Subject: vacuum pump for our drying and impregnating plant

We build vacuum ovens that dry and impregnate electrical windings. We now buy in the pumps, and want a two-stage, oil-sealed rotary vane vacuum pump made for us. We need about 500 a year and can pay about €9,000 each.

The pump must displace at least 65 L/s on a 50 Hz supply, and reach an air partial pressure of 0.1 Pa. It runs day and night below 1,000 Pa. Each batch starts at atmospheric pressure, with up to two minutes of heavy pumping. The windings give off water vapour, so an operator must be able to clear it from the pump by hand while it runs. Scale of 1 mm and larger comes down the line and must not reach the working parts.

The bay under the oven takes 700 mm along the pump's shaft, 1,100 mm across it and 800 mm in height. Our hoist lifts 500 kg, and the pump must go in as one unit, with its oil. It can be anchored to the concrete floor.

Our line ends in an ISO-F 80 flange that comes down from above. The supply is three-phase, 380 V, with at most 15 A a phase when running; we provide the starter. Cooling water is at hand through 13 mm hose, at up to 30 °C and 3 bar. The hall reaches 35 °C.

People work on all sides of the pump, so no moving part of the drive may be within reach. They must be able to see the oil level, change the oil and clean out scale with hand tools while the pump stays anchored.

---

## Where the motor can stand

A four-pole motor of 5.5 kW draws 11.6 A, inside the 15 A limit. Compressing 72 L/s to atmosphere takes most power at an inlet pressure of about 37 kPa: 100,000 Pa × 0.072 m³/s ÷ 2.72 = 2.65 kW if the gas stays cool. The rest covers hot compression and friction.

In line with the pump, this motor and its shaft end take 480 of the 700 mm, which leaves 220 mm for a coupling, two stages and their bearings. On top of the pump it would pass 800 mm, because the oil box already ends at 615 mm. So motor and pump stand side by side on one cast base. Eye bolts in its four anchor holes lift the unit in one piece.

## A slow shaft and four belts

Side by side, belts are the simple link, and they allow a slow rotor. Pulleys of 95 and 315 mm turn 1,440 rpm into 434 rpm.

That speed matters because the vanes shake the pump. They weigh about 7.7 kg together, and their common centre runs round a circle of 13 mm radius twice a turn: 7.7 × 0.013 × 91² = 830 N. The same stages at motor speed would give eleven times that.

The rotor's rated torque is 36.5 × 315/95 = 121 N·m. The belts work with 770 N, and I allow 1,500 N of total pull. This acts 130 mm outside the motor's nearer feet, so one screw pushes the motor away from the pump and a second holds its far end square from behind. The motor slides 42 mm in to fit the belts and 30 mm out to tension them.

## Sizing the two stages

The high-vacuum stage has a bore of 250 mm, a rotor of 198 mm set 26 mm off centre, and a length of 330 mm. Its largest chamber has a section of about 15,200 mm² and closes twice a turn: 15,200 × 330 × 2 = 10 L, or 72 L/s.

The low stage is 90 mm long and displaces about 3.6 times less. When a batch starts at atmosphere it can't swallow what the high stage delivers. The high stage therefore has three exhaust valves of its own, and the low stage has one of the same kind. Each is an FKM flap on 18 holes of 7 mm. On a single 20 mm port the flap would sag some 67 times as far, since sag grows with the fourth power of the span.

## A rotor without a through shaft

Each vane must travel 52 mm. At the sealing line a high vane's inner edge comes within 9 mm of the axis, so no useful shaft can pass through. The high rotor is instead two identical iron halves, held between two C45 steel journals by screws and dowels. Split like this, the slot's faces lie open to the mill. A one-piece rotor would need a slot 16 mm wide cut through 330 mm of length. The low rotor is short enough to be one piece, and is keyed to the rear journal.

Hollow halves save about 27 kg. Their core holes are plugged, so that no trapped gas leaks into the vacuum.

The vanes are iron too. A lighter composite would shake less, but iron in iron keeps its 0.05 mm of play hot or wet.

## Gaps that survive heat

Cold, the rotor clears the bore by 0.12 mm at the sealing line. If it runs 50 K warmer than the body, its 99 mm radius grows by about 0.055 mm, and roughly half the gap remains. Play and run-out take 0.04 mm of that, which leaves about 0.025 mm for bending under gas and belt pull. This bending must be worked out, and the 50 K measured, before release. Lengthwise it grows about 0.19 mm toward the middle wall. A double-row ball bearing holds it at the pulley end, 0.06 mm from the cover, and 0.22 mm is left cold at the middle wall. Hot, that is 0.03 mm, of which the bearing's play can take 0.02 mm. The rear roller bearing lets the shaft grow through it.

## Oil that seals, and stays where it can be seen

The flaps lie under the oil bath. Air pressure drives oil from the bath through drilled galleries: through a 0.05 mm throttle gap into the low stage, and through three 0.6 mm jets into the high stage.

Drawing from the bottom of the bath would be simplest, but after a stop the remaining vacuum could suck in the whole filling of 4.2 L. Each stage therefore draws over the lip of its own screened well, just under the surface. The bath can sink no lower than these lips, which stand above the lower edge of the sight glass.

## Water vapour, scale and heat

A hand knob lets air into the low stage during compression, so that vapour leaves before it condenses. Two turns lift its seal by 3 mm.

A strainer with 0.5 mm openings hangs under the inlet and lifts out once the line above it and the inlet neck are off.

I allow 1.7 kW of heat into the body. Fins giving off 10 W/m²K at 30 K over the hall would need more than 5 m². A water jacket at 480 L/h warms by only 3 K, so the body has one.

## Iron castings and cut sheet, for the price

At 500 a year, the price decides for sand-cast grey iron. One cored body casting holds cylinder, jacket, oil box, inlet duct and feet; in welded steel, each would be plates to cut, join and make tight 500 times over. The casting needs generous windows to clear the core sand, and bolted plates and a cast lid close them.

The guard, the valve cover and the jacket's plates are laser-cut, which needs no press tools. Seats and oil well are milled from cast bar, and most fittings are turned. Using the same rotor half twice and the same valve set four times saves patterns and fixtures.

Motor, belts, bearings, shaft seals, O-rings, drain cock, strainer mesh and fasteners are bought.

## Building it

1. Close the jacket and test it under pressure.
2. Chill the middle wall and slide it in from the low end onto its shoulder.
3. Screw and dowel the high rotor together, grind it as one piece, add its vanes and slide it in.
4. Fit the pulley-end cover, a setting ring ground to give the end gap, the bearing and the seals.
5. Add the low rotor and its cover. Set both rotors on foils, tighten the covers, and ream and dowel them to the body.
6. Fit valves, oil well, lid, strainer and fittings.
7. Mount pump and motor on the base, then fit pulleys, belts and guard.

## Check against the brief

- **Displacement, 65 L/s:** met, 72 L/s swept.
- **0.1 Pa air partial pressure:** to be tested; I estimate 0.06 Pa.
- **Continuous running, and two minutes from atmosphere:** to be tested.
- **Clearing vapour by hand:** the knob does it; the amount is to be tested.
- **Scale of 1 mm:** met, with 0.5 mm openings.
- **Space:** met, 630 of 700 mm along the shaft, 961 of 1,100 mm across with the motor slid fully out, 723 of 800 mm high.
- **500 kg, one lift:** met, 400 kg with oil.
- **15 A:** met at the motor's rated load, 11.6 A; the current at the start of a batch is to be tested.
- **ISO-F 80 flange and 13 mm hose:** met, with eight 9 mm holes on a 125 mm circle, and barbs of 14.4 mm. Water at 3 bar and 30 °C is to be tested.
- **35 °C hall:** to be tested.
- **No drive part within reach:** met. Shut only beside the belts, the guard would leave the front of the pump pulley open to a hand from the pump's side. Its inner plate therefore runs right round the pulley-end cover, and a small screwed plate on each side shuts the arch below. Gaps of 4 to 6 mm remain round the cover. The pulley runs at least 10 mm behind them, which is what ISO 13857 asks for slots of that width.
- **Oil level, oil change and cleaning in place:** met for the oil, through the sight glass, two plugs and the sloping front cover. The strainer is 132 mm tall, and taking off the inlet neck frees only 60 mm, so some 75 mm of the line must come off too. The buyer has still to say whether it can.
- **€9,000:** not costed; quotes must settle it before release. Castings, shared pieces and bought units serve it.

One more point stays open, and two trade-offs remain. The pump has no valve of its own that shuts inlet or oil feeds, so the line needs a solenoid valve that closes and vents the pump when the motor stops. I must ask the buyer to fit one. The 830 N of shaking means the pump must be anchored. And each end cover is reamed with its body, so covers can't be swapped between pumps.

design.py (build123d, millimetres) builds the pieces and their assembly, and ends with product, the parts list, where each made piece names the folder of its shop programs. Its other words: bodies: what moves as one, the first standing still; joins: how the copies of a body hold; joints: a tree, each at 0 in the pose drawn; after: joints that move first; holds_by: the pair that keeps a setting, or hand, or load; stops: copies that meet at the end of a range; couples: gears, screws, belts and cables; followers: pushed along until they touch; springs: their two ends; cables: drawn only; order: each copy with the way it comes from, and how far; show: about six seconds of the product at work; comes_out: pulls right out; along: threaded on before the wire is fixed; limbs: a latch, tab or flap that bends as part of its piece; yearly: how many are made in a year; spec: the ratings, loads, sizes and flows of such a product; drives: what moves each axis; tools: tool points with their payload; harnesses: wires and cables with their ends, holds and runs, cut to length; fills: oil, gas, sand, potting or vacuum in a vessel, not drawn; tolerances: datums, sizes and fits that matter, by piece. Part 1 of 5:

FILE: design.py
"""Belt-driven, water-cooled two-stage rotary vane vacuum pump, 70 L/s."""

from functools import cache
from math import acos, atan2, copysign, cos, degrees, dist, radians, sin, sqrt, tan

from build123d import *


# x runs along the shafts toward the pulleys, y toward the motor.
# Angles about a shaft are seen from the pulleys, counter-clockwise from the motor's side.

# Base
BASE_X, BASE_FRONT, BASE_BACK = 265, -318, 590
SKIRT_Z, DECK_Z, KERB_Z = 17, 48, 60
RIM_Z, PAD_Z, BOSS_Z = 67, 70, 79
WALL, DRAFT, SPOT_FACE = 10, 1.5, 1
EDGE_BREAK = 0.3  # on the cut edges of pieces that are too large to tumble
CORNER_BOSS, ANCHOR_D, SOLE = 60, 16, 15  # eye bolts in the anchor holes lift the whole pump
MIDDLE_FOOT, MIDDLE_FOOT_Z = 84, 6
WINDOW_FRONT, WINDOW_STEP, WINDOW_BACK, WINDOW_END = -150, -92, 60, -174
LUG_T, LUG_HEEL = 18, 20
DECK_RIB_Y, LUG_LAP = 196, 7
CLIP_X, CLIP_Z, CLIP_BOSS_D, CLIP_BOSS = 223, 30, 24, 3
RAIL_W, RAIL_T, RAIL_END = 50, 14, 21
SLIDE_IN, SLIDE_OUT = 42, 30  # the motor's travel to fit and to tension the belts, ISO 155
RAIL_SLOT, RAIL_SLOT_L = 12, SLIDE_IN + SLIDE_OUT + 16
POST_W, POST_T, POST_Z, POST_GAP = 40, 18, 102, 12  # posts for the screws that tension the belts
# The belts pull outside the motor's feet: one screw pushes its drive end away from the pump, and one from behind holds its fan end square
TENSION_D, TENSION_L, TENSION_X = 10, 100, 126  # it draws back beside the pump's foot
COUNTER_L, COUNTER_X, COUNTER_Y = 80, 32, 565  # its post grows from the rim
TENSION_SEAT_D, TENSION_SEAT = 22, 2.5

# Stages
AXIS_Z, FLANGE_X, FLANGE_D = 280, 230, 326
BORE_D, ROTOR_D = 250, 198
LOW_BORE_D, WALL_SEAT_D = 254, 253.5  # the middle wall passes the low stage's bore, and stops on the end of the high stage's
OFFSET, SEAL_ANGLE = (BORE_D - ROTOR_D) / 2, 150
LOW_ROTOR_D = LOW_BORE_D - 2 * OFFSET
SEAL_GAP, END_GAP = 0.12, 0.06  # cold: a rotor 50 K warmer than the body leaves 0.06 at the sealing line, of which play and run-out take 0.04
GROWTH_GAP = 0.22  # at the middle wall: a high rotor 50 K warmer than the body grows 0.19 toward it
LOW_L, MIDDLE_L, MIDDLE_PRESS = 90, 40, 0.06
HIGH_L = 2 * FLANGE_X - LOW_L - MIDDLE_L
LOW_BORE_L = LOW_L + 1  # its step lies behind the middle wall's face, clear of the rotor
BORE_STEPS = [(BORE_D, 2 * FLANGE_X), (WALL_SEAT_D, LOW_L + MIDDLE_L), (LOW_BORE_D, LOW_BORE_L)]  # diameter, and depth from the low end
LOW_X, MIDDLE_X, HIGH_X = LOW_L / 2 - FLANGE_X, LOW_L + MIDDLE_L / 2 - FLANGE_X, FLANGE_X - HIGH_L / 2
TRANSFER_W, TRANSFER_DEPTH = 20, 32
TRANSFER_IN, TRANSFER_OUT = (170, 210), (82, 125)
SLOT_VENT_W, SLOT_VENT, SLOT_VENT_R = 6, 3, 35  # a groove cast in the middle wall's face: width, depth and inner end
WALL_PIN_D, WALL_PIN_L, WALL_PIN_ANGLE, WALL_PIN_AT = 10, 45, 72, -8
WALL_BOSS_R = 166
WALL_KEYWAY_R, WALL_KEYWAY_END = WALL_BOSS_R - WALL_PIN_L - 0.5, WALL_PIN_AT - 1

# Body
BODY_X, BOX_Y, BOX_Z = 223, 152, 610
TOP_Z, SHOULDER_Z = 615, 445
BELLY_R, BELLY_EDGE = 182, 17
CYLINDER_R = BORE_D / 2 + 16
SUMP_X, SUMP_Y, SUMP_Z = 207, -202, 210
FOOT_X, FOOT_IN, FOOT_OUT, FOOT_Z = 148, 100, 158, 89
FOOT_PITCH, GUSSET_T, STUD_OUT = (380, 280), 14, 37
FOOT_HOLE_D, DOWEL_D, DOWEL_DEPTH, DOWEL_IN = 14, 8, 16, 14
BOLT_BOSS_D, WALL_BOSS_D, SPLASH_POST_D = 26, 24, 20
NAME_PLATE_L, NAME_PLATE_W, NAME_PLATE_T = 130, 56, 0.5
NAME_PLATE_X, NAME_PLATE_Z = -6, 563
NAME_PLATE_BREAK = 0.2

# Water jacket
JACKET_X, JACKET_Y, JACKET_FLOOR, HEADER_H = 196, 80, 124, 104
JACKET_RIB_T, JACKET_RIB_END = 8, 62
JACKET_RIM, JACKET_PLATE_T, GASKET_T = 24, 10, 1.5
GASKET_SQUEEZE = 0.5  # soft sheet of 2
BOTTOM_L, BOTTOM_W, BOTTOM_Z = 416, 150, 95
SIDE_L, SIDE_W, SIDE_Y, SIDE_Z = 300, 130, 198, 368
NIPPLES = [(-70, -18), (70, 26)]  # water in and out
NIPPLE_FLATS, NIPPLE_HEX, NIPPLE_L, NIPPLE_BORE = 22, 9, 42, 9
TAIL_D, BARB_D, BARBS_AT = 12.6, 14.4, (18, 26, 34)  # for hose of 13
G38, G38_PITCH, G38_DRILL = 16.66, 1.337, 15.3  # G3/8 to ISO 228
WATER_DRAIN_Y, WATER_DRAIN_Z, COCK_AT = -124, 123, 49
BLEED_AT, BLEED_TURN, BLEED_D, BLEED_SEAT_D = (218, -156, 206), -30, 6, 14  # lets the air out of the jacket's front limb

# Oil plugs
FILLER_Y, FILLER_Z, FILLER_RISE, FILLER_W = -170, 455, 55, 36
OIL_DRAIN_Y, OIL_DRAIN_Z = -222, 228
PLUG_D, FINE, PLUG_L, WASHER_T = 16, 1.5, 12, 1
PLUG_COLLAR_D, PLUG_COLLAR, PLUG_FLATS, PLUG_HEAD = 26, 2.5, 17, 9

# Oil feed: each stage draws over the lip of a screened well, just under the bath's surface, into a gallery under the valves.
# After a stop the bath sinks no further than these lips, and stays in the sight glass.
WELL_X, WELL_L, WELL_T, WELL_LOW, WELL_TOP = -100, 60, 30, 6, 43  # the wells' block, on the valve pad
WELL_D, WELL_DEPTH, WELLS_AT, WELL_SCREWS = 20, 32, (-16, 16), [(0, 14), (0, 35)]  # the first well serves the low stage
WELL_FEED_DEPTH = 9  # of the drillings that join a well to its gallery
SCREEN_D, SCREEN_L, SCREEN_T, SCREEN_WINDOW = 16, 28, 1, 9
SCREEN_RIM_D, SCREEN_COLLAR, SCREEN_PRESS = 23, 5, 0.06

# Oil jets: two spray into the high stage ahead of its sealing line; the third draws oil through the front bearing and a return gallery
JETS_X = (15, 105)  # between the valves
RETURN_ANGLE, GALLERY_D, GALLERY_RIB_W, JET_Z = 115, 5, 28, 422.5
JET_FLATS, JET_HEAD, JET_SEAT_D = 13, 6, 20
JET_BORE, ORIFICE_D = 3.5, 0.6  # four meshes of the screen wide; it passes 2.3 mL/s of warm oil
JET_WAIST_D, JET_WAIST, ORIFICE_AT = 6, (-11, -6), -8.5

# Turned threads: diameter, pitch, free end, shoulder
PLUG_THREAD = (PLUG_D, FINE, -PLUG_L, 0)
NIPPLE_THREAD = (G38, G38_PITCH, -11, 0)
JET_THREAD = (8, 1.25, -16, 0)

# Tapped holes: thread and its depth
STUD_TAP, END_TAP, TOP_TAP, JACKET_TAP = (12, 21), (10, 23), (8, 18), (8, 16)
SEAT_TAP, COVER_TAP, BAFFLE_TAP, CLIP_TAP = (6, 16), (6, 14), (6, 12), (6, 12)
RETAINER_TAP, DISC_TAP, SHAFT_TAP, WASHER_TAP = (8, 17), (10, 21), (12, 28), (6, 14)
WELL_TAP, JET_TAP = (6, 12), (*JET_THREAD[:2], 17)

# Valve chamber
SLOPE, COVER_Y, COVER_Z = 14, -225, 355.5
COVER_L, COVER_W, COVER_T, COVER_RIM = 446, 182, 6, 18
COVER_PITCH, COVER_ROWS = 107.5, 82
SEAT_DEPTH, PORT_DROP = 88, 34
VALVES_X = (-171, -30, 60, 150)  # the first serves the low stage
VALVE_L, VALVE_LOW, VALVE_TOP = 64, -28, 50
LEDGE_X, LEDGE_LOW, LEDGE_TOP = 197, -60, 32  # a ledge at each end takes a cover bolt and the oil gallery
SEAT_GASKET_T, SEAT_T, SEAT_SINK = 0.5, 10, 6.5
FLAP_LOW, FLAP_ROOT, FLAP_T, FLAP_LIFT = -14, 24, 2.5, 12
LEAF_T, STOP_T, STOP_R, STOP_TIP = 0.3, 3, 50, 30
SPACER_D, SPACER_HOLE_D, SPACER_T = 11, 11.5, 2
PORT_D, PORT_DEPTH, PORTS = 20, 32, [(-15, 0), (15, 0)]
# A flap lies on a grid of small holes with eased edges; a recess under the grid spreads the ports' gas to them
GRID, GRID_D, GRID_PITCH, GRID_UP, GRID_EASE = (6, 3), 7, 9, 4, 0.3
PLENUM_L, PLENUM_W, PLENUM_R, PLENUM_DEPTH = 54, 28, 5, 5
CLAMP_HOLES, SEAT_HOLES = [(-18, 39), (18, 39)], [(-24, -20.5), (24, -20.5)]

# Sight glass
GLASS_THREAD, GLASS_BORE, GLASS_WINDOW = 48, 42, 37
BEZEL_FLATS, BEZEL_H, GLASS_SEAT = 52, 13, 11
GLASS_T, GLASS_SQUEEZE, GLASS_PITCH, BEZEL_LOW = 3, 0.2, 1, -9
REFLECTOR_T, REFLECTOR_HOLE_D, REFLECTOR_PCD, REFLECTOR_TURN = 1, 10, 21, 15
GLASS_RING_T, RING_SLOT_W, RING_SLOT = 5, 4, 1.5
BEZEL_THREAD = (GLASS_THREAD, GLASS_PITCH, BEZEL_LOW, WASHER_T)
RING_THREAD = (GLASS_BORE, GLASS_PITCH, BEZEL_LOW, 8)

# End covers
END_D, END_T, END_WEB, END_RECESS_D = 320, 21, 12, 242
HUB_D, LOW_HUB_H, HIGH_HUB_H = 146, 47, 42
RIB_T, RIB_ANGLES = 9, (0, 90, 180, 270)
END_PCD, END_BOLT_START, BOLT_SEAT_D = 290, 7, 22
DOWEL_START, JACK_START, JACK_D = 31, 20, 8
OIL_ANGLE, OIL_RIB_T = 165, 22
LOW_OIL_WAYS, HIGH_OIL_WAYS = (OIL_ANGLE,), (OIL_ANGLE, RETURN_ANGLE)  # the return leaves the top of the front bearing's pocket
GALLERY_R = {OIL_ANGLE: 141, RETURN_ANGLE: 149}  # where each way meets its gallery
OIL_D, OIL_TIP_D, OIL_DEPTH = 5, 4, 12.5
OIL_STEP, OIL_END = 102, 50  # radii at which the oil way narrows and ends
OIL_PLUG_D, OIL_PLUG_L, OIL_PLUG_DEPTH = 6, 6, 8.5
FEED_D, FEED_DEPTH, FEED_SEAT_D, FEED_SEAT = 3, 20, 10.5, 1.5

# Bearings and seals
BEARING_AT = 15  # from a cover's inner face
FRONT_BEARING = (45, 85, 30.2, 59.4)  # 3209, which locates the rotor within 0.02: bore, outside, width, inner ring
REAR_BEARING, ROLLER_L, ROLLER_RIB_D, ROLLER_PLAY = (30, 62, 16, 37.5), 10, 52, 0.04  # NU 206: the shaft grows through its rollers
SETTING_RING = (45.3, 54, 2)  # bore, outside, thickness
BEARING_SHOULDER, BEARING_RELIEF = 3, 5  # a puller hooks behind the rear bearing's outer ring
LIP_BORE, LIP_D, LIP_W = 55, 72, 7  # pressure seals, in seats to DIN 3760
INNER_LIP_AT, OUTER_LIP_AT, WALL_LIP_SEAT = 3, 3.5, 10
SHAFT_HOLE_D, LEAD_IN, EDGE = LIP_BORE + 0.5, 1.5, 1
THROTTLE_D, THROTTLE_L, THROTTLE_GAP, THROTTLE_PRESS = 72, 8, 0.05, 0.06
THROTTLE_NOSE, THROTTLE_CLEAR = (53, 58), 0.2  # it stands clear of the cover's face and of the bearing
THROTTLE_SLOT_W, THROTTLE_SLOT = 6, 4
RETAINER_D, RETAINER_T, RETAINER_BOSS_D = 132, 10, 90
RETAINER_PCD, RETAINER_START = 114, 30
RETAINER_AT, RETAINER_TOP = HIGH_HUB_H + 0.2, OUTER_LIP_AT + LIP_W + 2  # it stands off the hub, so that it clamps the bearing
RETAINER_RECESS = BEARING_AT + FRONT_BEARING[2] - RETAINER_AT
COVER_RING, RETAINER_RING, FEED_RING = (258, 3.55), (92, 2.65), (6, 2)  # O-rings: bore, cord
GROOVE_SHARE = 0.75

# Rotors
SLOT_W, HOLLOW_L, ROTOR_WALL = 16, 220, 12
CORE_HOLE_D, CORE_HOLES = 38, [(-52, 0), (52, 0)]
CORE_PLUG_D, CORE_PLUG_H, CORE_PLUG_T, CORE_PLUG_SEAT, CORE_PLUG_PRESS = 45, 8, 1.5, 9, 0.2  # sunk under the vanes' face
DISC_D, DISC_T, DISC_BRIDGE = 136, 18, 30
DISC_PCD, DISC_SEAT, DISC_DOWEL_L = 104, 12, 30
DISC_SCREW_ANGLES, DISC_DOWEL_ANGLES = (30, 90, 150), (60, 120)
LOW_SHAFT_D, REAR_SHOULDER_D, PULLEY_SHAFT_D = 40, 36, 42
BEARING_FIT, ROLLER_FIT = 0.01, 0.02  # k5 under ball bearing and pulley, m5 under the roller bearing
SLIP_FIT, DISC_FIT, RUNNING_FIT = 0.02, 0.03, 0.1  # g6 in the rotors
KEY_W, KEY_H, KEY_SEAT, KEYWAY = 12, 8, 5, 3.3  # DIN 6885
PULLEY_KEY_L, ROTOR_KEY_L = 50, 63
RELIEF_W, RELIEF = 2.5, 0.3  # at ground shoulders, DIN 509
LOW_HUB_R, LOW_HUB_L, PULLER_HOLES = 32, 32, [(0, -60), (0, 60)]
BYPASS_D, BYPASS_DEPTH = 56, 12  # oil passes round the shaft from behind one low vane to the other
SPILL_D, SPILL_AT = 8, (17, 37.5)  # and what is too much spills into the chamber behind a vane

# Vanes
HIGH_VANE_AT, LOW_VANE_AT = (sqrt((d / 2 - SLOT_W / 2) ** 2 - OFFSET**2) for d in (BORE_D, LOW_BORE_D))  # from the shaft to the centre of a vane's round tip
HIGH_VANE_W, LOW_VANE_W = 82, 72  # behind that centre
VANE_PLAY, NOTCH_R = 0.05, 4.5  # iron in iron keeps its play, hot or wet
POCKET_D, SPRING_D, HIGH_PIN_L, LOW_PIN_L = 12, 11.5, 140, 65  # each spring runs on a guide pin
HIGH_SPRINGS, HIGH_POCKET, PIN_DEPTH = (-105, 0, 105), 47, 12
LOW_SPRINGS, LOW_POCKET, LOW_PIN_R, LOW_PIN_SEAT_D = (-8, 8), 1, 24, 7.98
# The springs and its own swing keep each vane on the bore against the gas that presses on half of its tip
HIGH_SPRING = dict(wire=1.2, outer=SPRING_D, active_coils=40, free_length=190, fitted_length=2 * (HIGH_VANE_AT - HIGH_POCKET))
LOW_SPRING = dict(wire=1, outer=SPRING_D, active_coils=42, free_length=160, fitted_length=LOW_VANE_AT - LOW_POCKET - LOW_HUB_R)

# Motor
MOTOR_H, MOTOR_A, MOTOR_B, MOTOR_C, MOTOR_K = 132, 216, 140, 89, 12  # IEC 60072 frame 132S, B3
MOTOR_SHAFT_D, MOTOR_SHAFT_L, MOTOR_KEY_W, MOTOR_KEY_L = 38, 80, 10, 63
MOTOR_Y, MOTOR_Z, MOTOR_L = 391, BOSS_Z + MOTOR_H, 400
MOTOR_FEET_W, MOTOR_FOOT_T, MOTOR_TOE = 270, 16, 23
STATOR_R, SHIELD_R, MOTOR_HUB_D, MOTOR_JOURNAL_D = 104, 112, 100, 45
FINS, FIN_H, FIN_T, FIN_START, FIN_SPREAD = 25, 24, 4, -42, 275
FAN_BLADES, FAN_R, FAN_BORE, FAN_LOW, FAN_TOP = 7, 98, 28, 14, 70
COWL_R, COWL_END_R, COWL_L, COWL_CONE = 126, 106, 120, 48
GRILLE_R, GRILLE_PITCH, GRILLE_HOLE, GRILLE_RING_R = 84, 10, 7.4, 20
TERMINAL_AT, TERMINAL_BOX, TERMINAL_FLOOR, TERMINAL_TOP = -108, 120, 128, 178
GLAND_D, GLAND_H, EYE_AT = 20, 154, 105
STUD_PITCH, BOARD_H, LINK_L, LINK_H = 24, 10, 22, 4
LEAD_D, TAG_T, CLIP_T, CLIP_REACH = 9.6, 1, 2, 16
LEAD_AWAY = (300, 780, LEAD_D / 2)  # from here the lead goes on to the starter

# Belt drive
PULLEY_X, PUMP_PULLEY_D = 261, 315
MOTOR_PULLEY_D, PUMP_VEE, MOTOR_VEE = 95, 38, 34
GROOVES, GROOVE_PITCH, GROOVE_EDGE, GROOVE_DEPTH = 4, 19, 12.5, 11  # section B to ISO 4183
BELT_W, BELT_OVER, BELT_H = 14, 3.5, 11
PULLEY_W = (GROOVES - 1) * GROOVE_PITCH + 2 * GROOVE_EDGE
GROOVES_AT = [GROOVE_EDGE + k * GROOVE_PITCH for k in range(GROOVES)]
PULLEY_WEB, PULLEY_WEB_AT, PULLEY_RIM_T = 14, 46, 8
PULLEY_HUB_D, PULLEY_HUB_X, PULLEY_HUB_L = 80, 286, 52
PULLEY_WINDOW_D, PULLEY_WINDOW_PCD = 70, 178
PULLEY_WASHER_D, PULLEY_WASHER_T, PULLEY_SCREW_PCD = 56, 5, 28
SET_SCREW_D, SET_SCREW_L = 6, 12

# Guard
GUARD_X, GUARD_W, GUARD_T, GUARD_HEM_Z = 250, 100, 2, 107
GUARD_CENTRE, GUARD_R = (-65, 314), 230
BAND_T = 2.5  # its feet bear a hand that leans on the guard
GUARD_FOOT, GUARD_SCREW_D, GUARD_SCREW_OUT, GUARD_SCREW_PITCH = 24, 8, 13, 54
GUARD_END_R, NIP_GAP = 120, 4
FLOOR_FRONT, FLOOR_BACK, FLOOR_SCREWS_AT = -269, 530, (-250, -20, 208, 513)  # from the pump's shaft
FLOOR_GAP, FLOOR_SCREW_UP = 5, 8
ARCH_R, ARCH_LAP, ARCH_GAP = MOTOR_HUB_D / 2 + NIP_GAP, 10, 3  # the motor's arch in the nip plate, and how its shield lies over it
ARCH_NECK_W, ARCH_TAB_W = 124, 30
NIP_SHIELD, NIP_SCREWS = (54, 200, 122, 265), [(s * 186, z) for s in (1, -1) for z in (140, 190)]  # near, far, low and high edge; screws, two for each shield

# Lid and exhaust
LID_X, LID_L, LID_W, LID_T = -69, 304, 290, 15
LID_RIM, LID_GASKET_T = 24, 1
LID_SQUEEZE = 0.2
DOME_D, DOME_H, COLLAR_D, COLLAR_H = 262, 33, 148, 48
OUTLET_D, OUTLET_THREAD, OUTLET_DEPTH = 100, 110, 18
LID_THREAD = (OUTLET_THREAD, 2, COLLAR_H, COLLAR_H - OUTLET_DEPTH)
NECK_H, NECK_RIM_D, NECK_RIM_LOW, NECK_RIM_TOP = 72, 134, 28, 37
NECK_ROOF, NECK_WINDOW = 8, 60
HOOD_D, HOOD_TOP_D, HOOD_H, HOOD_T = 215, 172, 39, 2
HOOD_LIP, HOOD_BEND = 6, 4
HOOD_PCD, HOOD_SCREW_D = 40, 6
MIST_D, MIST_PCD, MIST_DROP, BAFFLE_T = 220, 180, 10, 1.5
SPLASH_L, SPLASH_Z, SPLASH_POSTS = 240, 446, [(-95, 0), (95, 0)]
SPLASH_BACK, SPLASH_KNEE, SPLASH_REACH, SPLASH_RISE = 16, -20, 116, 10

# Inlet: ISO-F 80 to ISO 1609, with a loose bolt ring
INLET_X, INLET_D, INLET_H = 161, 80, 56
INLET_PAD, INLET_PAD_T, INLET_NECK_D, INLET_HEAD_D = 114, 14, 96, 102
INLET_FLANGE_D, INLET_FLANGE_T, INLET_PCD, INLET_TURN = 145, 12, 125, 37
BLANK_T, BLANK_EAR_W, INLET_WEB = 8, 18, 3.9
INLET_RECESS_D, INLET_RECESS, INLET_PITCH, INLET_SEAT = 83, 4.5, 90, 5.5
INLET_RING, NECK_RING = (88, 5.3), (95, 3.55)
SNAP_WIRE, SNAP_DROP = 3, 6
DUCT_D, DUCT_TOP, STRAINER_SEAT_D = 90, 16, 88.5
STRAINER_D, STRAINER_H, STRAINER_T = 76, 130, 0.8
STRAINER_RIM_D, STRAINER_RIM_T, GAUZE_D, GAUZE_T = 88, 1.5, 74, 0.5
SIEVE_SLOTS, SIEVE_W, SIEVE_L, SIEVE_ROWS = 18, 9, 36, (25, 65, 105)
GRATE_D, GRATE_SLOTS, GRATE_PITCH, GRATE_SPINE = 68, 5, 13, 4  # in the strainer's floor

# Gas ballast; heights are over the banjo's axis
BALLAST_Y, BALLAST_Z, BALLAST_BOSS_Y = -269, 221, -220
BALLAST_AT = BALLAST_BOSS_Y - BALLAST_Y
BANJO_D, BANJO_L, BANJO_FLAT = 36, 63, 21
BANJO_BORE, BALLAST_WAY_D = 16.2, 7
BOLT_FLATS, BOLT_HEAD, BOLT_COLLAR, BOLT_TOP = 29, BANJO_L + 2 * WASHER_T, BANJO_L + 5, BANJO_L + 15
BOLT_TIP, BOLT_BORE, BOLT_BORE_END = -16, 7.5, BALLAST_AT + 3
WAIST_D, WAIST_L, CROSS_HOLE_D = 13, 20, 5
HOUSING_D, HOUSING_NECK_D, HOUSING_LOW, HOUSING_TOP = 38, 28, 29, 82
AIR_D, AIR_SEAT, AIR_PCD, VENT_D = 6, 120, 21, 3
CHECK_SEAT, CHECK_L, CHECK_LIFT, CHECK_FLOOR = 71, 14, 3, 40
CHECK_BORE, CHECK_W, SPRING_BORE = 16, 9, 11
THROAT_D, THROAT_L = 14, 5  # leads the air from the disc's flats round its foot
CHECK_SPRING = dict(wire=0.6, outer=9, active_coils=10, free_length=20, fitted_length=CHECK_SEAT - CHECK_L - CHECK_FLOOR)
SEAT_FLATS, SEAT_HEX, SEAT_NECK_D, SEAT_NECK_TOP = 28, 95, 25, 97
KNOB_D, KNOB_BRIM_D, KNOB_LOW, KNOB_TOP = 34, 39, 101, 132
STEM_D, STEM_TOP = 5, 147
KNOB_ROOF, STEM_HOLE_D, SKIRT_BORE, SKIRT_TOP = 126, 5.2, 28, 109
PLUNGER_D, PAD_D, PAD_T, PAD_SEAT, PAD_PRESS = 16, 13, 3, 2.5, 0.5
DRAG_RING, DRAG_SHOULDER = (25, 1.8), 105.5  # an O-ring rubs in the knob's skirt and keeps its setting
HOUSING_THREAD = (12, 1, 10, BANJO_FLAT + WASHER_T)
KNOB_THREAD = (27, FINE, SKIRT_TOP, KNOB_ROOF)
SEAT_THREADS = [(20, FINE, CHECK_SEAT, HOUSING_TOP + WASHER_T), (*KNOB_THREAD[:2], AIR_SEAT - 2, DRAG_SHOULDER)]
SOCKET_THREAD = (*SEAT_THREADS[0][:2], HOUSING_TOP, CHECK_SEAT - 3)

# Standard parts
M10_WASHER, M12_WASHER = (10.5, 20, 2), (13, 24, 2.5)  # ISO 7089: bore, outside, thickness
CLINCH_D, CLINCH_H, CLINCH_HOLE, CLINCH_SHANK = 8.7, 2, 6.4, 0.9  # self-clinching nut M5
M5_LOCK = (5.3, 10, 0.6)  # DIN 6798
M6_SUNK_HEAD_D = 13.44  # ISO 10642
M10_LOCK = (10.5, 16, 1)  # ribbed, for cap screws
TEE_HEAD_L, TEE_HEAD_H, TEE_NECK = 21, 7, 10  # DIN 186 M10
PITCH = {4: 0.7, 5: 0.8, 6: 1, 8: 1.25, 10: 1.5, 12: 1.75}
CLEARANCE, COUNTERBORE = {5: 5.5, 6: 6.6, 8: 9, 10: 11}, {6: 11, 8: 15, 10: 18}  # ISO 273, DIN 974
CUT = Mode.SUBTRACT


def polar(r, angle, centre=(0, 0)):
    return centre[0] + r * cos(radians(angle)), centre[1] + r * sin(radians(angle))


def circle_of(d, count, start=0, centre=(0, 0)):
    return [polar(d / 2, start + k * 360 / count, centre) for k in range(count)]


def four_corners(length, width):
    return [(sx * length / 2, sy * width / 2) for sx in (-1, 1) for sy in (-1, 1)]


def two_rows(length, width, count):
    """Screw places along both long edges of a jacket plate."""
    return [((k / (count - 1) - 0.5) * (length - JACKET_RIM), s * (width - JACKET_RIM) / 2) for k in range(count) for s in (-1, 1)]


def across(x, y, z, turn=0):
    """A plane square to the shafts."""
    return Plane((x, y, z), x_dir=(0, *polar(1, turn)), z_dir=(1, 0, 0))


def facing(x, y, z, rise=0):
    """A plane that looks out of the valve side, and upward by the angle rise."""
    return Plane((x, y, z), x_dir=(1, 0, 0), z_dir=(0, *polar(1, 180 - rise)))


def radial(angle, z=0, centre=(0, 0)):
    """A plane through a piece's axis that looks outward at that angle."""
    return Plane((*centre, z), x_dir=(0, 0, 1), z_dir=(*polar(1, angle), 0))


HUB = polar(OFFSET, SEAL_ANGLE)
ON_HUB = Plane((*HUB, 0))
SLOT_VENT_ENDS = [polar(r, TRANSFER_IN[1], HUB) for r in (SLOT_VENT_R, ROTOR_D / 2)]
ROTOR_Y, ROTOR_Z = HUB[0], AXIS_Z + HUB[1]
BORE = across(0, 0, AXIS_Z)
SHAFT = across(0, ROTOR_Y, ROTOR_Z)
ROTOR = across(0, ROTOR_Y, ROTOR_Z, SEAL_ANGLE - 90)
MOTOR = across(PULLEY_X, MOTOR_Y, MOTOR_Z)
VALVE_COVER = facing(0, COVER_Y, COVER_Z, SLOPE)
VALVE_FACE = VALVE_COVER.offset(-COVER_T - GASKET_T)
VALVE_PAD = Plane(VALVE_COVER.location * Pos(0, -PORT_DROP, -SEAT_DEPTH))
VALVES = [Plane(VALVE_PAD.location * Pos(x, 0)) for x in VALVES_X]
FILLER = facing(0, FILLER_Y, FILLER_Z, FILLER_RISE)
NAME_PLATE = facing(NAME_PLATE_X, -BOX_Y, NAME_PLATE_Z)
OIL_DRAIN = facing(0, OIL_DRAIN_Y, OIL_DRAIN_Z)
WATER_DRAIN = facing(0, WATER_DRAIN_Y, WATER_DRAIN_Z)
BALLAST_PORT = facing(LOW_X, BALLAST_BOSS_Y, BALLAST_Z)
BALLAST, BANJO_PORT = Plane((LOW_X, BALLAST_Y, BALLAST_Z)), radial(90, BALLAST_AT - WASHER_T)
BOTTOM = Plane((0, 0, BOTTOM_Z), x_dir=(1, 0, 0), z_dir=(0, 0, -1))
SIDE = Plane((0, SIDE_Y, SIDE_Z), x_dir=(-1, 0, 0), z_dir=(0, 1, 0))
LID = Plane((LID_X, 0, TOP_Z + LID_GASKET_T))
INLET = Plane((INLET_X, 0, TOP_Z))
INLET_FACE = Plane((INLET_X, 0, TOP_Z + INLET_H), x_dir=(*polar(1, INLET_TURN), 0))
SPLASH = Plane((LID_X, 0, SPLASH_Z))
WALL_PIN = Plane(BORE.location * radial(WALL_PIN_ANGLE, MIDDLE_X + WALL_PIN_AT).location)
GALLERIES = {angle: polar(r, angle) for angle, r in GALLERY_R.items()}
OIL_FEED, OIL_RETURN = GALLERIES[OIL_ANGLE], GALLERIES[RETURN_ANGLE]
FEED_UP = VALVE_PAD.to_local_coords(BORE.from_local_coords((*OIL_FEED, 0))).Y
WELL, WELL_MOUTH = Plane(VALVE_PAD.location * Pos(WELL_X, 0)), Plane((0, WELL_TOP, WELL_T / 2), x_dir=(1, 0, 0), z_dir=(0, 1, 0))
WELLS, WELL_FEEDS = [(x, 0) for x in WELLS_AT], [(x, FEED_UP) for x in WELLS_AT]
GALLERY_RUNS = [*((s, OIL_FEED, WELL_X + x - s * OIL_TIP_D) for s, x in zip((-1, 1), WELLS_AT)), (1, OIL_RETURN, MIDDLE_X)]  # flange, place on it, and the x of the far end
JET = Plane((MIDDLE_X, OIL_RETURN[0], JET_Z))
JETS = [JET, *(Plane(VALVE_PAD.location * Pos(x, FEED_UP)) for x in JETS_X)]
BLEED = radial(BLEED_TURN, BLEED_AT[2], BLEED_AT[:2])
GLAND = Plane((TERMINAL_BOX / 2, GLAND_H, TERMINAL_AT), x_dir=(0, 1, 0), z_dir=(1, 0, 0))
TERMINALS = Plane((PULLEY_X + TERMINAL_AT, MOTOR_Y, MOTOR_Z + TERMINAL_FLOOR))
CLIP = Plane((CLIP_X, BASE_BACK + CLIP_BOSS, CLIP_Z), x_dir=(-1, 0, 0), z_dir=(0, 1, 0))
CLIP_EYE = (CLIP_REACH, CLIP_T + LEAD_D / 2)
PHASE_STUDS, EARTH_STUD = [(k * STUD_PITCH, -20) for k in (-1, 0, 1)], (40, 2)
ANCHORS = [(s * (BASE_X - CORNER_BOSS / 2), y) for y in (BASE_FRONT + CORNER_BOSS / 2, BASE_BACK - CORNER_BOSS / 2) for s in (1, -1)]
FOOT_HOLES, LID_SCREWS, INLET_SCREWS = four_corners(*FOOT_PITCH), four_corners(LID_L - LID_RIM, LID_W - LID_RIM), four_corners(INLET_PITCH, INLET_PITCH)
COVER_SCREWS = [(i * COVER_PITCH, j * COVER_ROWS) for i in range(-2, 3) for j in (-1, 0, 1) if j or abs(i) == 2]
GRID_HOLES = [((i - (GRID[0] - 1) / 2) * GRID_PITCH, GRID_UP + (j - (GRID[1] - 1) / 2) * GRID_PITCH) for j in range(GRID[1]) for i in range(GRID[0])]
GUARD_LEGS = [(GUARD_CENTRE[0] - GUARD_R, -1), (MOTOR_Y + GUARD_END_R, 1)]
GUARD_SCREWS = [(GUARD_X + (GUARD_W + s * GUARD_SCREW_PITCH) / 2, y + way * GUARD_SCREW_OUT) for y, way in GUARD_LEGS for s in (-1, 1)]
GUARD_FLOOR = Plane((GUARD_X + GUARD_W / 2, ROTOR_Y, GUARD_HEM_Z), x_dir=(0, 1, 0))
FLOOR_SCREWS = [(ROTOR_Y + y, GUARD_HEM_Z + FLOOR_SCREW_UP) for y in FLOOR_SCREWS_AT]
INNER_FLOOR_SCREWS = [screw for screw in FLOOR_SCREWS if abs(screw[0]) > END_D / 2]  # beside the high cover
END_BOLTS = circle_of(END_PCD, 6, END_BOLT_START)
END_DOWELS, END_JACKS = circle_of(END_PCD, 2, DOWEL_START), circle_of(END_PCD, 2, JACK_START)
RETAINER_SCREWS, MIST_POSTS, HOOD_SCREWS = circle_of(RETAINER_PCD, 4, RETAINER_START), circle_of(MIST_PCD, 3), circle_of(HOOD_PCD, 3)
KNOB_VENTS, FLANGE_HOLES, PULLEY_WINDOWS = circle_of(AIR_PCD, 4), circle_of(INLET_PCD, 8), circle_of(PULLEY_WINDOW_PCD, 5)
BLANK_HOLES, PULLEY_SCREWS = FLANGE_HOLES[::2], circle_of(PULLEY_SCREW_PCD, 3, -90)
BOTTOM_SCREWS, SIDE_SCREWS = two_rows(BOTTOM_L, BOTTOM_W, 6), two_rows(SIDE_L, SIDE_W, 4)
MOTOR_BOLTS = [(PULLEY_X - MOTOR_C - k * MOTOR_B, MOTOR_Y + s * MOTOR_A / 2) for k in (0, 1) for s in (-1, 1)]
RAILS, RAIL_Y = sorted({x for x, _ in MOTOR_BOLTS}), MOTOR_Y + (SLIDE_OUT - SLIDE_IN) / 2
RAIL_SLOTS, RAIL_REACH = [(x, y + RAIL_Y - MOTOR_Y) for x, y in MOTOR_BOLTS], (MOTOR_A + SLIDE_IN + SLIDE_OUT) / 2 + RAIL_END
POST_Y = RAIL_Y - RAIL_REACH - POST_GAP - POST_T
TENSIONER = facing(TENSION_X, POST_Y + TENSION_SEAT, BOSS_Z + MOTOR_FOOT_T / 2)
COUNTER = Plane((COUNTER_X, COUNTER_Y + POST_T - TENSION_SEAT, TENSIONER.origin.Z), x_dir=(-1, 0, 0), z_dir=(0, 1, 0))
TENSIONERS = [TENSIONER, COUNTER]
MOTOR_SHIELD = Plane((RAILS[1], MOTOR_Y, BOSS_Z + MOTOR_FOOT_T), x_dir=(0, -1, 0))
# The body's ports: face, thread, pitch and depth, and the passage behind with its depth
BODY_PORTS = [(FILLER, PLUG_D, FINE, 18, PLUG_D - FINE, 42), (OIL_DRAIN, PLUG_D, FINE, 18, PLUG_D - FINE, 40),
              (BALLAST_PORT, PLUG_D, FINE, 19, BALLAST_WAY_D, 116), (WATER_DRAIN, G38, G38_PITCH, 14, G38_DRILL, 75),
              (JET, *JET_TAP, GALLERY_D, 40), *((jet, *JET_TAP, FEED_D, 28) for jet in JETS[1:]), (BLEED, BLEED_D, PITCH[BLEED_D], 12, 5, 32)]
DISC_SCREWS = [polar(DISC_PCD / 2, a + half) for half in (0, 180) for a in DISC_SCREW_ANGLES]
DISC_DOWELS = [polar(DISC_PCD / 2, a + half) for half in (0, 180) for a in DISC_DOWEL_ANGLES]
PULLEY_HUB = (PULLEY_HUB_X - PULLEY_X, PULLEY_HUB_X - PULLEY_X + PULLEY_HUB_L)
FRONT_DISC_X, REAR_DISC_X = FLANGE_X - END_GAP, FLANGE_X - HIGH_L + GROWTH_GAP
HIGH_ROTOR_L, LOW_ROTOR_L = FRONT_DISC_X - REAR_DISC_X, LOW_L - 2 * END_GAP
SLEEVE_X = FLANGE_X + BEARING_AT + FRONT_BEARING[2]
SLEEVE_L, SHAFT_END_X = PULLEY_HUB_X - SLEEVE_X, PULLEY_HUB_X + PULLEY_HUB_L - 1
PULLEY_KEY_X = SHAFT_END_X - PULLEY_KEY_L / 2
# The journals' steps (diameter, end) and key seats (shaft, width, length, middle), from their discs
DRIVE_STEPS = [(d, x - FRONT_DISC_X) for d, x in ((LIP_BORE, FLANGE_X + BEARING_AT - SETTING_RING[2]), (FRONT_BEARING[0] + BEARING_FIT, PULLEY_HUB_X - 1),
                                                  (PULLEY_SHAFT_D + BEARING_FIT, SHAFT_END_X))]
REAR_STEPS = [(d, REAR_DISC_X + FLANGE_X + x) for d, x in ((LIP_BORE, -LOW_L - 1), (LOW_SHAFT_D - SLIP_FIT, THROTTLE_L + LEAD_IN), (REAR_SHOULDER_D, BEARING_AT),
                                                           (REAR_BEARING[0] + ROLLER_FIT, BEARING_AT + REAR_BEARING[2]))]
PULLEY_KEY = (PULLEY_SHAFT_D, KEY_W, PULLEY_KEY_L + KEY_W, PULLEY_KEY_X + KEY_W / 2 - FRONT_DISC_X)  # it runs out at the shaft's end
ROTOR_KEY = (LOW_SHAFT_D, KEY_W, ROTOR_KEY_L, REAR_DISC_X - LOW_X)


# Features, each of which works on the piece that is being built


def outline(corners):
    """A polygon; a third number rounds its corner."""
    clockwise = sum(a[0] * b[1] - a[1] * b[0] for a, b in zip(corners, corners[1:] + corners[:1])) < 0
    with BuildSketch() as sketch:
        Polygon(*[c[:2] for c in (corners[::-1] if clockwise else corners)], align=None)
        for corner in corners:
            if len(corner) == 3:
                fillet(sketch.vertices().sort_by_distance((*corner[:2], 0))[0], corner[2])
    return sketch.sketch


def mirrored(half):
    """The corners of an outline that is symmetric about its second axis."""
    return half + [(-u, *rest) for u, *rest in reversed(half)]


def oblong(u0, u1, v0, v1, r=0):
    return outline([(u, v, r) if r else (u, v) for u, v in ((u0, v0), (u1, v0), (u1, v1), (u0, v1))])


def centred(length, width, r=0):
    return oblong(-length / 2, length / 2, -width / 2, width / 2, r)


def sector(r, start, end):
    return outline([(0, 0), *(polar(r, start + (end - start) * k / 4) for k in range(5))])


def prism(shape, z0, z1, on=Plane.XY, mode=Mode.ADD, taper=0):
    extrude(on.offset(z0) * shape, abs(z1 - z0), dir=on.z_dir * (1 if z1 > z0 else -1), taper=taper, mode=mode)


def cast_prism(shape, x0, x1, r):
    """A section drawn along the shafts, with the edges of both ends rounded."""
    with BuildPart() as block:
        prism(shape, x0, x1, Plane.YZ)
        ends = block.edges().group_by(Axis.X)
        fillet(ends[0] + ends[-1], r)
    add(block.part)


def corners(part, inside=True):
    """The sharp inside edges of a casting, or the sharp outside edges of a core."""
    sides = {}
    for face in part.faces():
        for edge in face.edges():
            sides.setdefault(edge, []).append(face.normal_at(edge @ 0.5))
    return ShapeList(edge for edge, n in sides.items() if len(n) == 2 and n[0].cross(n[1]).dot(edge % 0.5) * (-1 if inside else 1) > 0.5)


def level(edges, z):
    """Those of the edges that lie flat at that height."""
    return edges.filter_by(Plane.XY).filter_by_position(Axis.Z, z - 0.01, z + 0.01)


def faces_in(part, *planes):
    return ShapeList(face for plane in planes for face in part.faces().filter_by(plane) if abs(plane.to_local_coords(face.center()).Z) < 0.01)


def break_edges(faces, size=EDGE_BREAK):
    """Chamfers the outlines of cut faces that a hand meets."""
    chamfer([edge for face in faces for edge in face.outer_wire().edges()], size)


def rod(d, z0, z1, at=((0, 0),), on=Plane.XY, mode=Mode.ADD):
    with BuildSketch() as sketch:
        with Locations(*at):
            Circle(d / 2)
    prism(sketch.sketch, z0, z1, on, mode)


def drill(d, z0, z1, at=((0, 0),), on=Plane.XY):
    rod(d, z0, z1, at, on, CUT)


def tap_drill(d, pitch=None):
    return round(d - (pitch or PITCH[d]) + 0.001, 1)


def tap(d, depth, at=((0, 0),), on=Plane.XY, z=0, way=-1, pitch=None):
    """Blind tapped holes from the height z, drilled three pitches deeper than the thread."""
    with BuildPart(mode=Mode.PRIVATE) as holes:
        rod(d, z, z + way * depth, at, on)
        rod(tap_drill(d, pitch), z, z + way * (depth + 3 * (pitch or PITCH[d])), at, on)
    add(holes.part, mode=CUT)


def slots(length, width, z0, z1, at=((0, 0),), on=Plane.XY, turn=0, mode=CUT):
    with BuildSketch() as sketch:
        with Locations(*at):
            SlotOverall(length, width, rotation=turn)
    prism(sketch.sketch, z0, z1, on, mode)


def turned(profile, on=Plane.XY, mode=Mode.ADD):
    """A profile of (radius, height) revolved about the plane's normal."""
    revolve(on * (Plane.XZ * outline(profile)), Axis(on.origin, on.z_dir), mode=mode)


def hexagon(flats, z0, z1, on=Plane.XY, sides=6):
    """Spanner flats with chamfered corners."""
    corner = flats / 2 / cos(radians(180 / sides)) + 0.01
    edge = (corner - flats / 2) * 0.7
    with BuildPart() as head:
        with BuildSketch(Plane.XY.offset(z0)):
            RegularPolygon(flats / 2, sides, major_radius=False)
        extrude(amount=z1 - z0)
        turned([(0, z0), (flats / 2 - 0.1, z0), (corner, z0 + edge), (corner, z1 - edge), (flats / 2 - 0.1, z1), (0, z1)], mode=Mode.INTERSECT)
    add(on * head.part)


def thread_end(pitch, start, shoulder):
    """Where a thread's relief begins, two pitches short of the shoulder."""
    return shoulder + copysign(2 * pitch, start - shoulder)


def male_thread(d, pitch, tip, shoulder):
    """The profile from a thread's chamfered tip to its relief."""
    depth, end = 0.7 * pitch, thread_end(pitch, tip, shoulder)
    return [(d / 2 - depth, tip), (d / 2, tip + copysign(depth, shoulder - tip)), (d / 2, end), (d / 2 - depth, end), (d / 2 - depth, shoulder)]


def female_thread(d, pitch, mouth, shoulder):
    """The profile from a thread's mouth to its relief."""
    end = thread_end(pitch, mouth, shoulder)
    return [(d / 2, mouth), (d / 2, end), (d / 2 + 0.25, end), (d / 2 + 0.25, shoulder)]


def lead_in(r, z):
    """The chamfer of 30 degrees at the upper mouth of a bore."""
    return [(r, z - LEAD_IN), (r + LEAD_IN * tan(radians(30)), z)]


def groove_for(bore, cord):
    """The two radii and the depth of a face groove that squeezes an O-ring by a quarter."""
    return bore / 2 - 0.1, bore / 2 + round(1.35 * cord, 1), GROOVE_SHARE * cord


def ring_groove(bore, cord):
    inner, outer, depth = groove_for(bore, cord)
    turned([(inner, 0), (outer, 0), (outer, depth), (inner, depth)], mode=CUT)


def key_seat(shaft_d, width, length, z):
    """A shaft's seat for a parallel key to DIN 6885, toward +Y."""
    slots(length, width, shaft_d / 2 - KEY_SEAT, shaft_d / 2 + BEARING_FIT, on=radial(90, z))


def eased_bore(d, z0, z1, edge=EDGE):
    """The profile of a bore with a chamfer at each mouth."""
    return [(d / 2 + edge, z0), (d / 2, z0 + edge), (d / 2, z1 - edge), (d / 2 + edge, z1)]


def keyed_bore(d, width, z0, z1):
    turned([(0, z0), *eased_bore(d, z0, z1), (0, z1)], mode=CUT)
    prism(oblong(-width / 2, width / 2, 0, d / 2 + KEYWAY), z0, z1, mode=CUT)


# Base


def base_plan(inset):
    """The room between the base's walls and corner bosses."""
    x, front, back = BASE_X - inset, BASE_FRONT + inset, BASE_BACK - inset
    boss_x, boss_front, boss_back = BASE_X - CORNER_BOSS, BASE_FRONT + CORNER_BOSS, BASE_BACK - CORNER_BOSS
    right = [(boss_x, front, 7), (boss_x, boss_front, 24), (x, boss_front, 7), (x, boss_back, 7), (boss_x, boss_back, 24), (boss_x, back, 7)]
    return outline(mirrored(right))


def window_plan(out):
    x, front, step, back, end = FOOT_X + out, WINDOW_FRONT - out, WINDOW_STEP - out, WINDOW_BACK + out, WINDOW_END - out
    return outline([(-x, front, 4 + out), (x, front, 4 + out), (x, back, 8 + out), (end, back, 8 + out), (end, step, 8 + out), (-x, step, 4)])


def screw_post(x, y):
    with BuildPart() as post:
        prism(oblong(x - POST_W / 2, x + POST_W / 2, y, y + POST_T, 6), DECK_Z, POST_Z, taper=DRAFT)
        fillet(level(post.edges(), POST_Z), 3)
    return post.part

def base_casting():
    x, front, back, middle = BASE_X + 1, BASE_FRONT - 1, BASE_BACK + 1, (BASE_FRONT + BASE_BACK) / 2
    under = DECK_Z - WALL
    with BuildPart() as base:
        prism(outline([(-x, front, 32), (x, front, 18), (x, back, 18), (-x, back, 32)]), 0, BOSS_Z, taper=DRAFT)
        prism(base_plan(-10), RIM_Z, BOSS_Z, mode=CUT)
        fillet([e for e in base.edges().filter_by(GeomType.LINE) if abs(e.center().Z - RIM_Z) < 0.01 and e.length > 200], 3)
        prism(base_plan(WALL), RIM_Z, DECK_Z, mode=CUT, taper=3)
        fillet(level(base.edges(), BOSS_Z), 3)
        prism(base_plan(WALL - 2), 0, under, mode=CUT, taper=2)
        prism(oblong(SOLE - x, x - SOLE, front + SOLE, back - SOLE, 14), 0, SKIRT_Z, mode=CUT, taper=2)
        # The skirt is cut away between the feet
        spans = [(BASE_FRONT + CORNER_BOSS, middle - MIDDLE_FOOT / 2, Plane.YZ), (middle + MIDDLE_FOOT / 2, BASE_BACK - CORNER_BOSS, Plane.YZ), (CORNER_BOSS - BASE_X, BASE_X - CORNER_BOSS, Plane.XZ)]
        for a, b, plane in spans:
            prism(outline([(a - 2, 0), (b + 2, 0), (b - 2, SKIRT_Z, 8), (a + 2, SKIRT_Z, 8)]), -back - 1, back + 1, plane, CUT)
        # Pads for the pump; hollow rails with slots for tensioning the belts
        for sx in (-1, 1):
            for sy in (-1, 1):
                prism(oblong(sx * (FOOT_X - 2), sx * (BODY_X + 2), sy * (FOOT_IN - 2), sy * (FOOT_OUT + 5), 5), DECK_Z, PAD_Z, taper=3)
        for rail in RAILS:
            prism(oblong(rail - RAIL_W / 2, rail + RAIL_W / 2, RAIL_Y - RAIL_REACH, RAIL_Y + RAIL_REACH, 10), DECK_Z, BOSS_Z, taper=2)
        add(screw_post(TENSION_X, POST_Y))
        for z in (DECK_Z, under):
            fillet(level(base.edges(), z), 3)
        add(screw_post(COUNTER_X, COUNTER_Y))
        fillet(base.edges(Select.NEW), 2)
        # The middle feet stand short, to be shimmed
        for s in (-1, 1):
            prism(oblong(s * (x - SOLE - 5), s * (x - 4), middle - MIDDLE_FOOT / 2, middle + MIDDLE_FOOT / 2), under, MIDDLE_FOOT_Z, taper=3)
        prism(oblong(-x, x, middle - MIDDLE_FOOT, middle + MIDDLE_FOOT), 0, MIDDLE_FOOT_Z, mode=CUT)
        # Ribs under the deck
        for y in (DECK_RIB_Y, MOTOR_Y):
            prism(oblong(4 - BASE_X, BASE_X - 4, y - WALL / 2, y + WALL / 2), under, SKIRT_Z + 4, taper=2)
        for rail in RAILS:
            prism(oblong(rail - RAIL_W / 2 + WALL, rail + RAIL_W / 2 - WALL, RAIL_Y - RAIL_REACH + WALL, RAIL_Y + RAIL_REACH - WALL, 6), SKIRT_Z, BOSS_Z - RAIL_T, mode=CUT, taper=2)
        # Window under the pump, with a wall below and a kerb above
        prism(window_plan(WALL), DECK_Z - 1, SKIRT_Z, taper=DRAFT)
        prism(oblong(-FOOT_X - WALL, FOOT_X + WALL, WINDOW_FRONT - WALL, WINDOW_BACK + WALL), DECK_Z, KERB_Z, taper=3)
        for z in (0, BOSS_Z):
            prism(window_plan(0), DECK_Z - WALL / 2, z, mode=CUT, taper=-DRAFT)
        fillet([e for e in corners(base.part).filter_by(Plane.XY) if e.length > 60], 2.5)
        fillet(level(corners(base.part), SKIRT_Z), 2.5)
        # Lugs for the guard: the front one grows from a corner boss, the rear one from the rim
        lug_root, lug_end = GUARD_X - 2, GUARD_X + GUARD_W + 2
        roots = [[(lug_root - 1, under), (lug_root, PAD_Z)], [(lug_root, under), (BASE_X - LUG_LAP, DECK_Z), (BASE_X - LUG_LAP, PAD_Z)]]
        for (y, way), root in zip(GUARD_LEGS, roots):
            lug = outline([*root, (lug_end, PAD_Z), (lug_end, PAD_Z - LUG_T, 2), (BASE_X - WALL, PAD_Z - LUG_T, 14), (BASE_X - WALL, under)])
            prism(lug, -y - way * (GUARD_FOOT - 1), -y + way * LUG_HEEL, Plane.XZ)
        prism(oblong(lug_root, lug_end, front, back), PAD_Z, BOSS_Z, mode=CUT, taper=-3)
        fillet([e for e in corners(base.part).filter_by(Axis.Y) if e.length > 25], 2)
        fillet([e for e in corners(base.part) if e.center().X > BASE_X - 2 and e.length > LUG_T], 2.5)
        rod(CLIP_BOSS_D, -2 * CLIP_BOSS, 0, on=CLIP)  # boss for the lead's clip
        fillet(base.edges(Select.NEW), 2)
    return base.part


def make_base():
    with BuildPart() as base:
        add(base_casting())
        for z in (0, PAD_Z, BOSS_Z):  # soles; pads and lugs; rails
            chamfer(level(corners(base.part, inside=False), z), EDGE_BREAK)
        slots(RAIL_SLOT_L, RAIL_SLOT, DECK_Z, BOSS_Z, RAIL_SLOTS, turn=90)
        tap(*STUD_TAP, FOOT_HOLES, z=PAD_Z)
        drill(GUARD_SCREW_D, PAD_Z, PAD_Z - LUG_T - 6, GUARD_SCREWS)
        for anchor in ANCHORS:
            turned([(0, SKIRT_Z), *eased_bore(ANCHOR_D, SKIRT_Z, BOSS_Z, EDGE_BREAK), (0, BOSS_Z)], Plane((*anchor, 0)), CUT)
        tap(*CLIP_TAP, on=CLIP)
        for post in TENSIONERS:
            drill(TENSION_SEAT_D, 0, POST_T, on=post)
            drill(TENSION_D, -POST_T, 0, on=post)
    return base.part


# Body


def on_slope(up, out=0):
    """The y and z of a point that is given from the middle of the valve chamber's joint face."""
    return tuple(VALVE_FACE.from_local_coords((0, up, out)))[1:]


def round_cylinder(room, r):
    """A section less the stator's cylinder, with the corners rounded where they meet."""
    with BuildSketch() as section:
        add(room)
        with Locations((0, AXIS_Z)):
            Circle(CYLINDER_R, mode=CUT)
        fillet([v for v in section.edges().filter_by(GeomType.LINE).vertices() if dist((v.X, v.Y), (0, AXIS_Z)) < CYLINDER_R + 0.01], r)
    return section.sketch


def at_valves(points):
    return [(x + u, v) for x in VALVES_X for u, v in points]


def valve_pad():
    end = VALVE_L / 2 + 1 - VALVES_X[0]
    return oblong(-end, end, VALVE_LOW - 2, VALVE_TOP + 2, 4)


def oil_core():
    """The room of oil box, valve chamber and sump"""
    x, y, roof, half, duct = BODY_X - WALL, BOX_Y - WALL, BOX_Z - WALL, COVER_W / 2 - COVER_RIM, DUCT_D / 2 + WALL
    with BuildPart() as core:
        room = [(y, roof, 8), (-y, roof, 8), (-y, SHOULDER_Z - 11, 12), (*on_slope(half + 7, -22), 6), (*on_slope(-half - 7, -22), 6), on_slope(-half - 7, -110), (0, AXIS_Z), (0, AXIS_Z + CYLINDER_R - 1), (y, SHOULDER_Z - 7, 8)]
        prism(round_cylinder(outline(room), 6), -x, x, Plane.YZ)
        # What stands in the room: inlet duct, screw bosses, baffle posts, the wall pin's boss, the gallery's rib and the valve pad
        prism(outline([(-duct, s * duct, 50) for s in (1, -1)] + [(60, s * duct) for s in (-1, 1)]), AXIS_Z - TOP_Z, 0, INLET, CUT)
        prism(centred(INLET_PAD + 12, INLET_PAD + 12, 12), -30, 0, INLET, CUT)
        for u, v in LID_SCREWS:
            prism(oblong(u - 26, u + 16, v - copysign(14, v), v + copysign(30, v), 12), -31, 0, LID, CUT)
        for s in (-1, 1):
            drill(BOLT_BOSS_D, s * JACKET_X, s * BODY_X, END_BOLTS[2:3], BORE)
            prism(oblong(s * LEDGE_X, s * FLANGE_X, LEDGE_LOW, LEDGE_TOP, 4), -30, 0, VALVE_PAD, CUT)
        drill(SPLASH_POST_D, -30, 0, SPLASH_POSTS, SPLASH)
        drill(WALL_BOSS_D, BORE_D / 2, WALL_BOSS_R, on=WALL_PIN)
        prism(oblong(-GALLERY_RIB_W / 2, FLANGE_X - MIDDLE_X, -GALLERY_RIB_W / 2, GALLERY_RIB_W / 2, 8), -40, 0, JET, CUT)
        prism(valve_pad(), -30, 0, VALVE_PAD, CUT)
        fillet(corners(core.part, inside=False), 3)
        sump = [(SUMP_Y + WALL, SUMP_Z + WALL, 6), (-100, SUMP_Z + WALL), on_slope(1 - half, -130), (SUMP_Y + WALL, AXIS_Z - 5)]
        cast_prism(round_cylinder(outline(sump), 6), LOW_X + 20, JACKET_X - 2, 4)
        # The valve window and the lid's opening
        prism(centred(COVER_L - 2 * COVER_RIM, 2 * half, 8), -28, 10, VALVE_FACE)
        prism(centred(LID_L - 2 * LID_RIM, LID_W - 2 * LID_RIM, 12), -36, 10, LID)
    return core.part
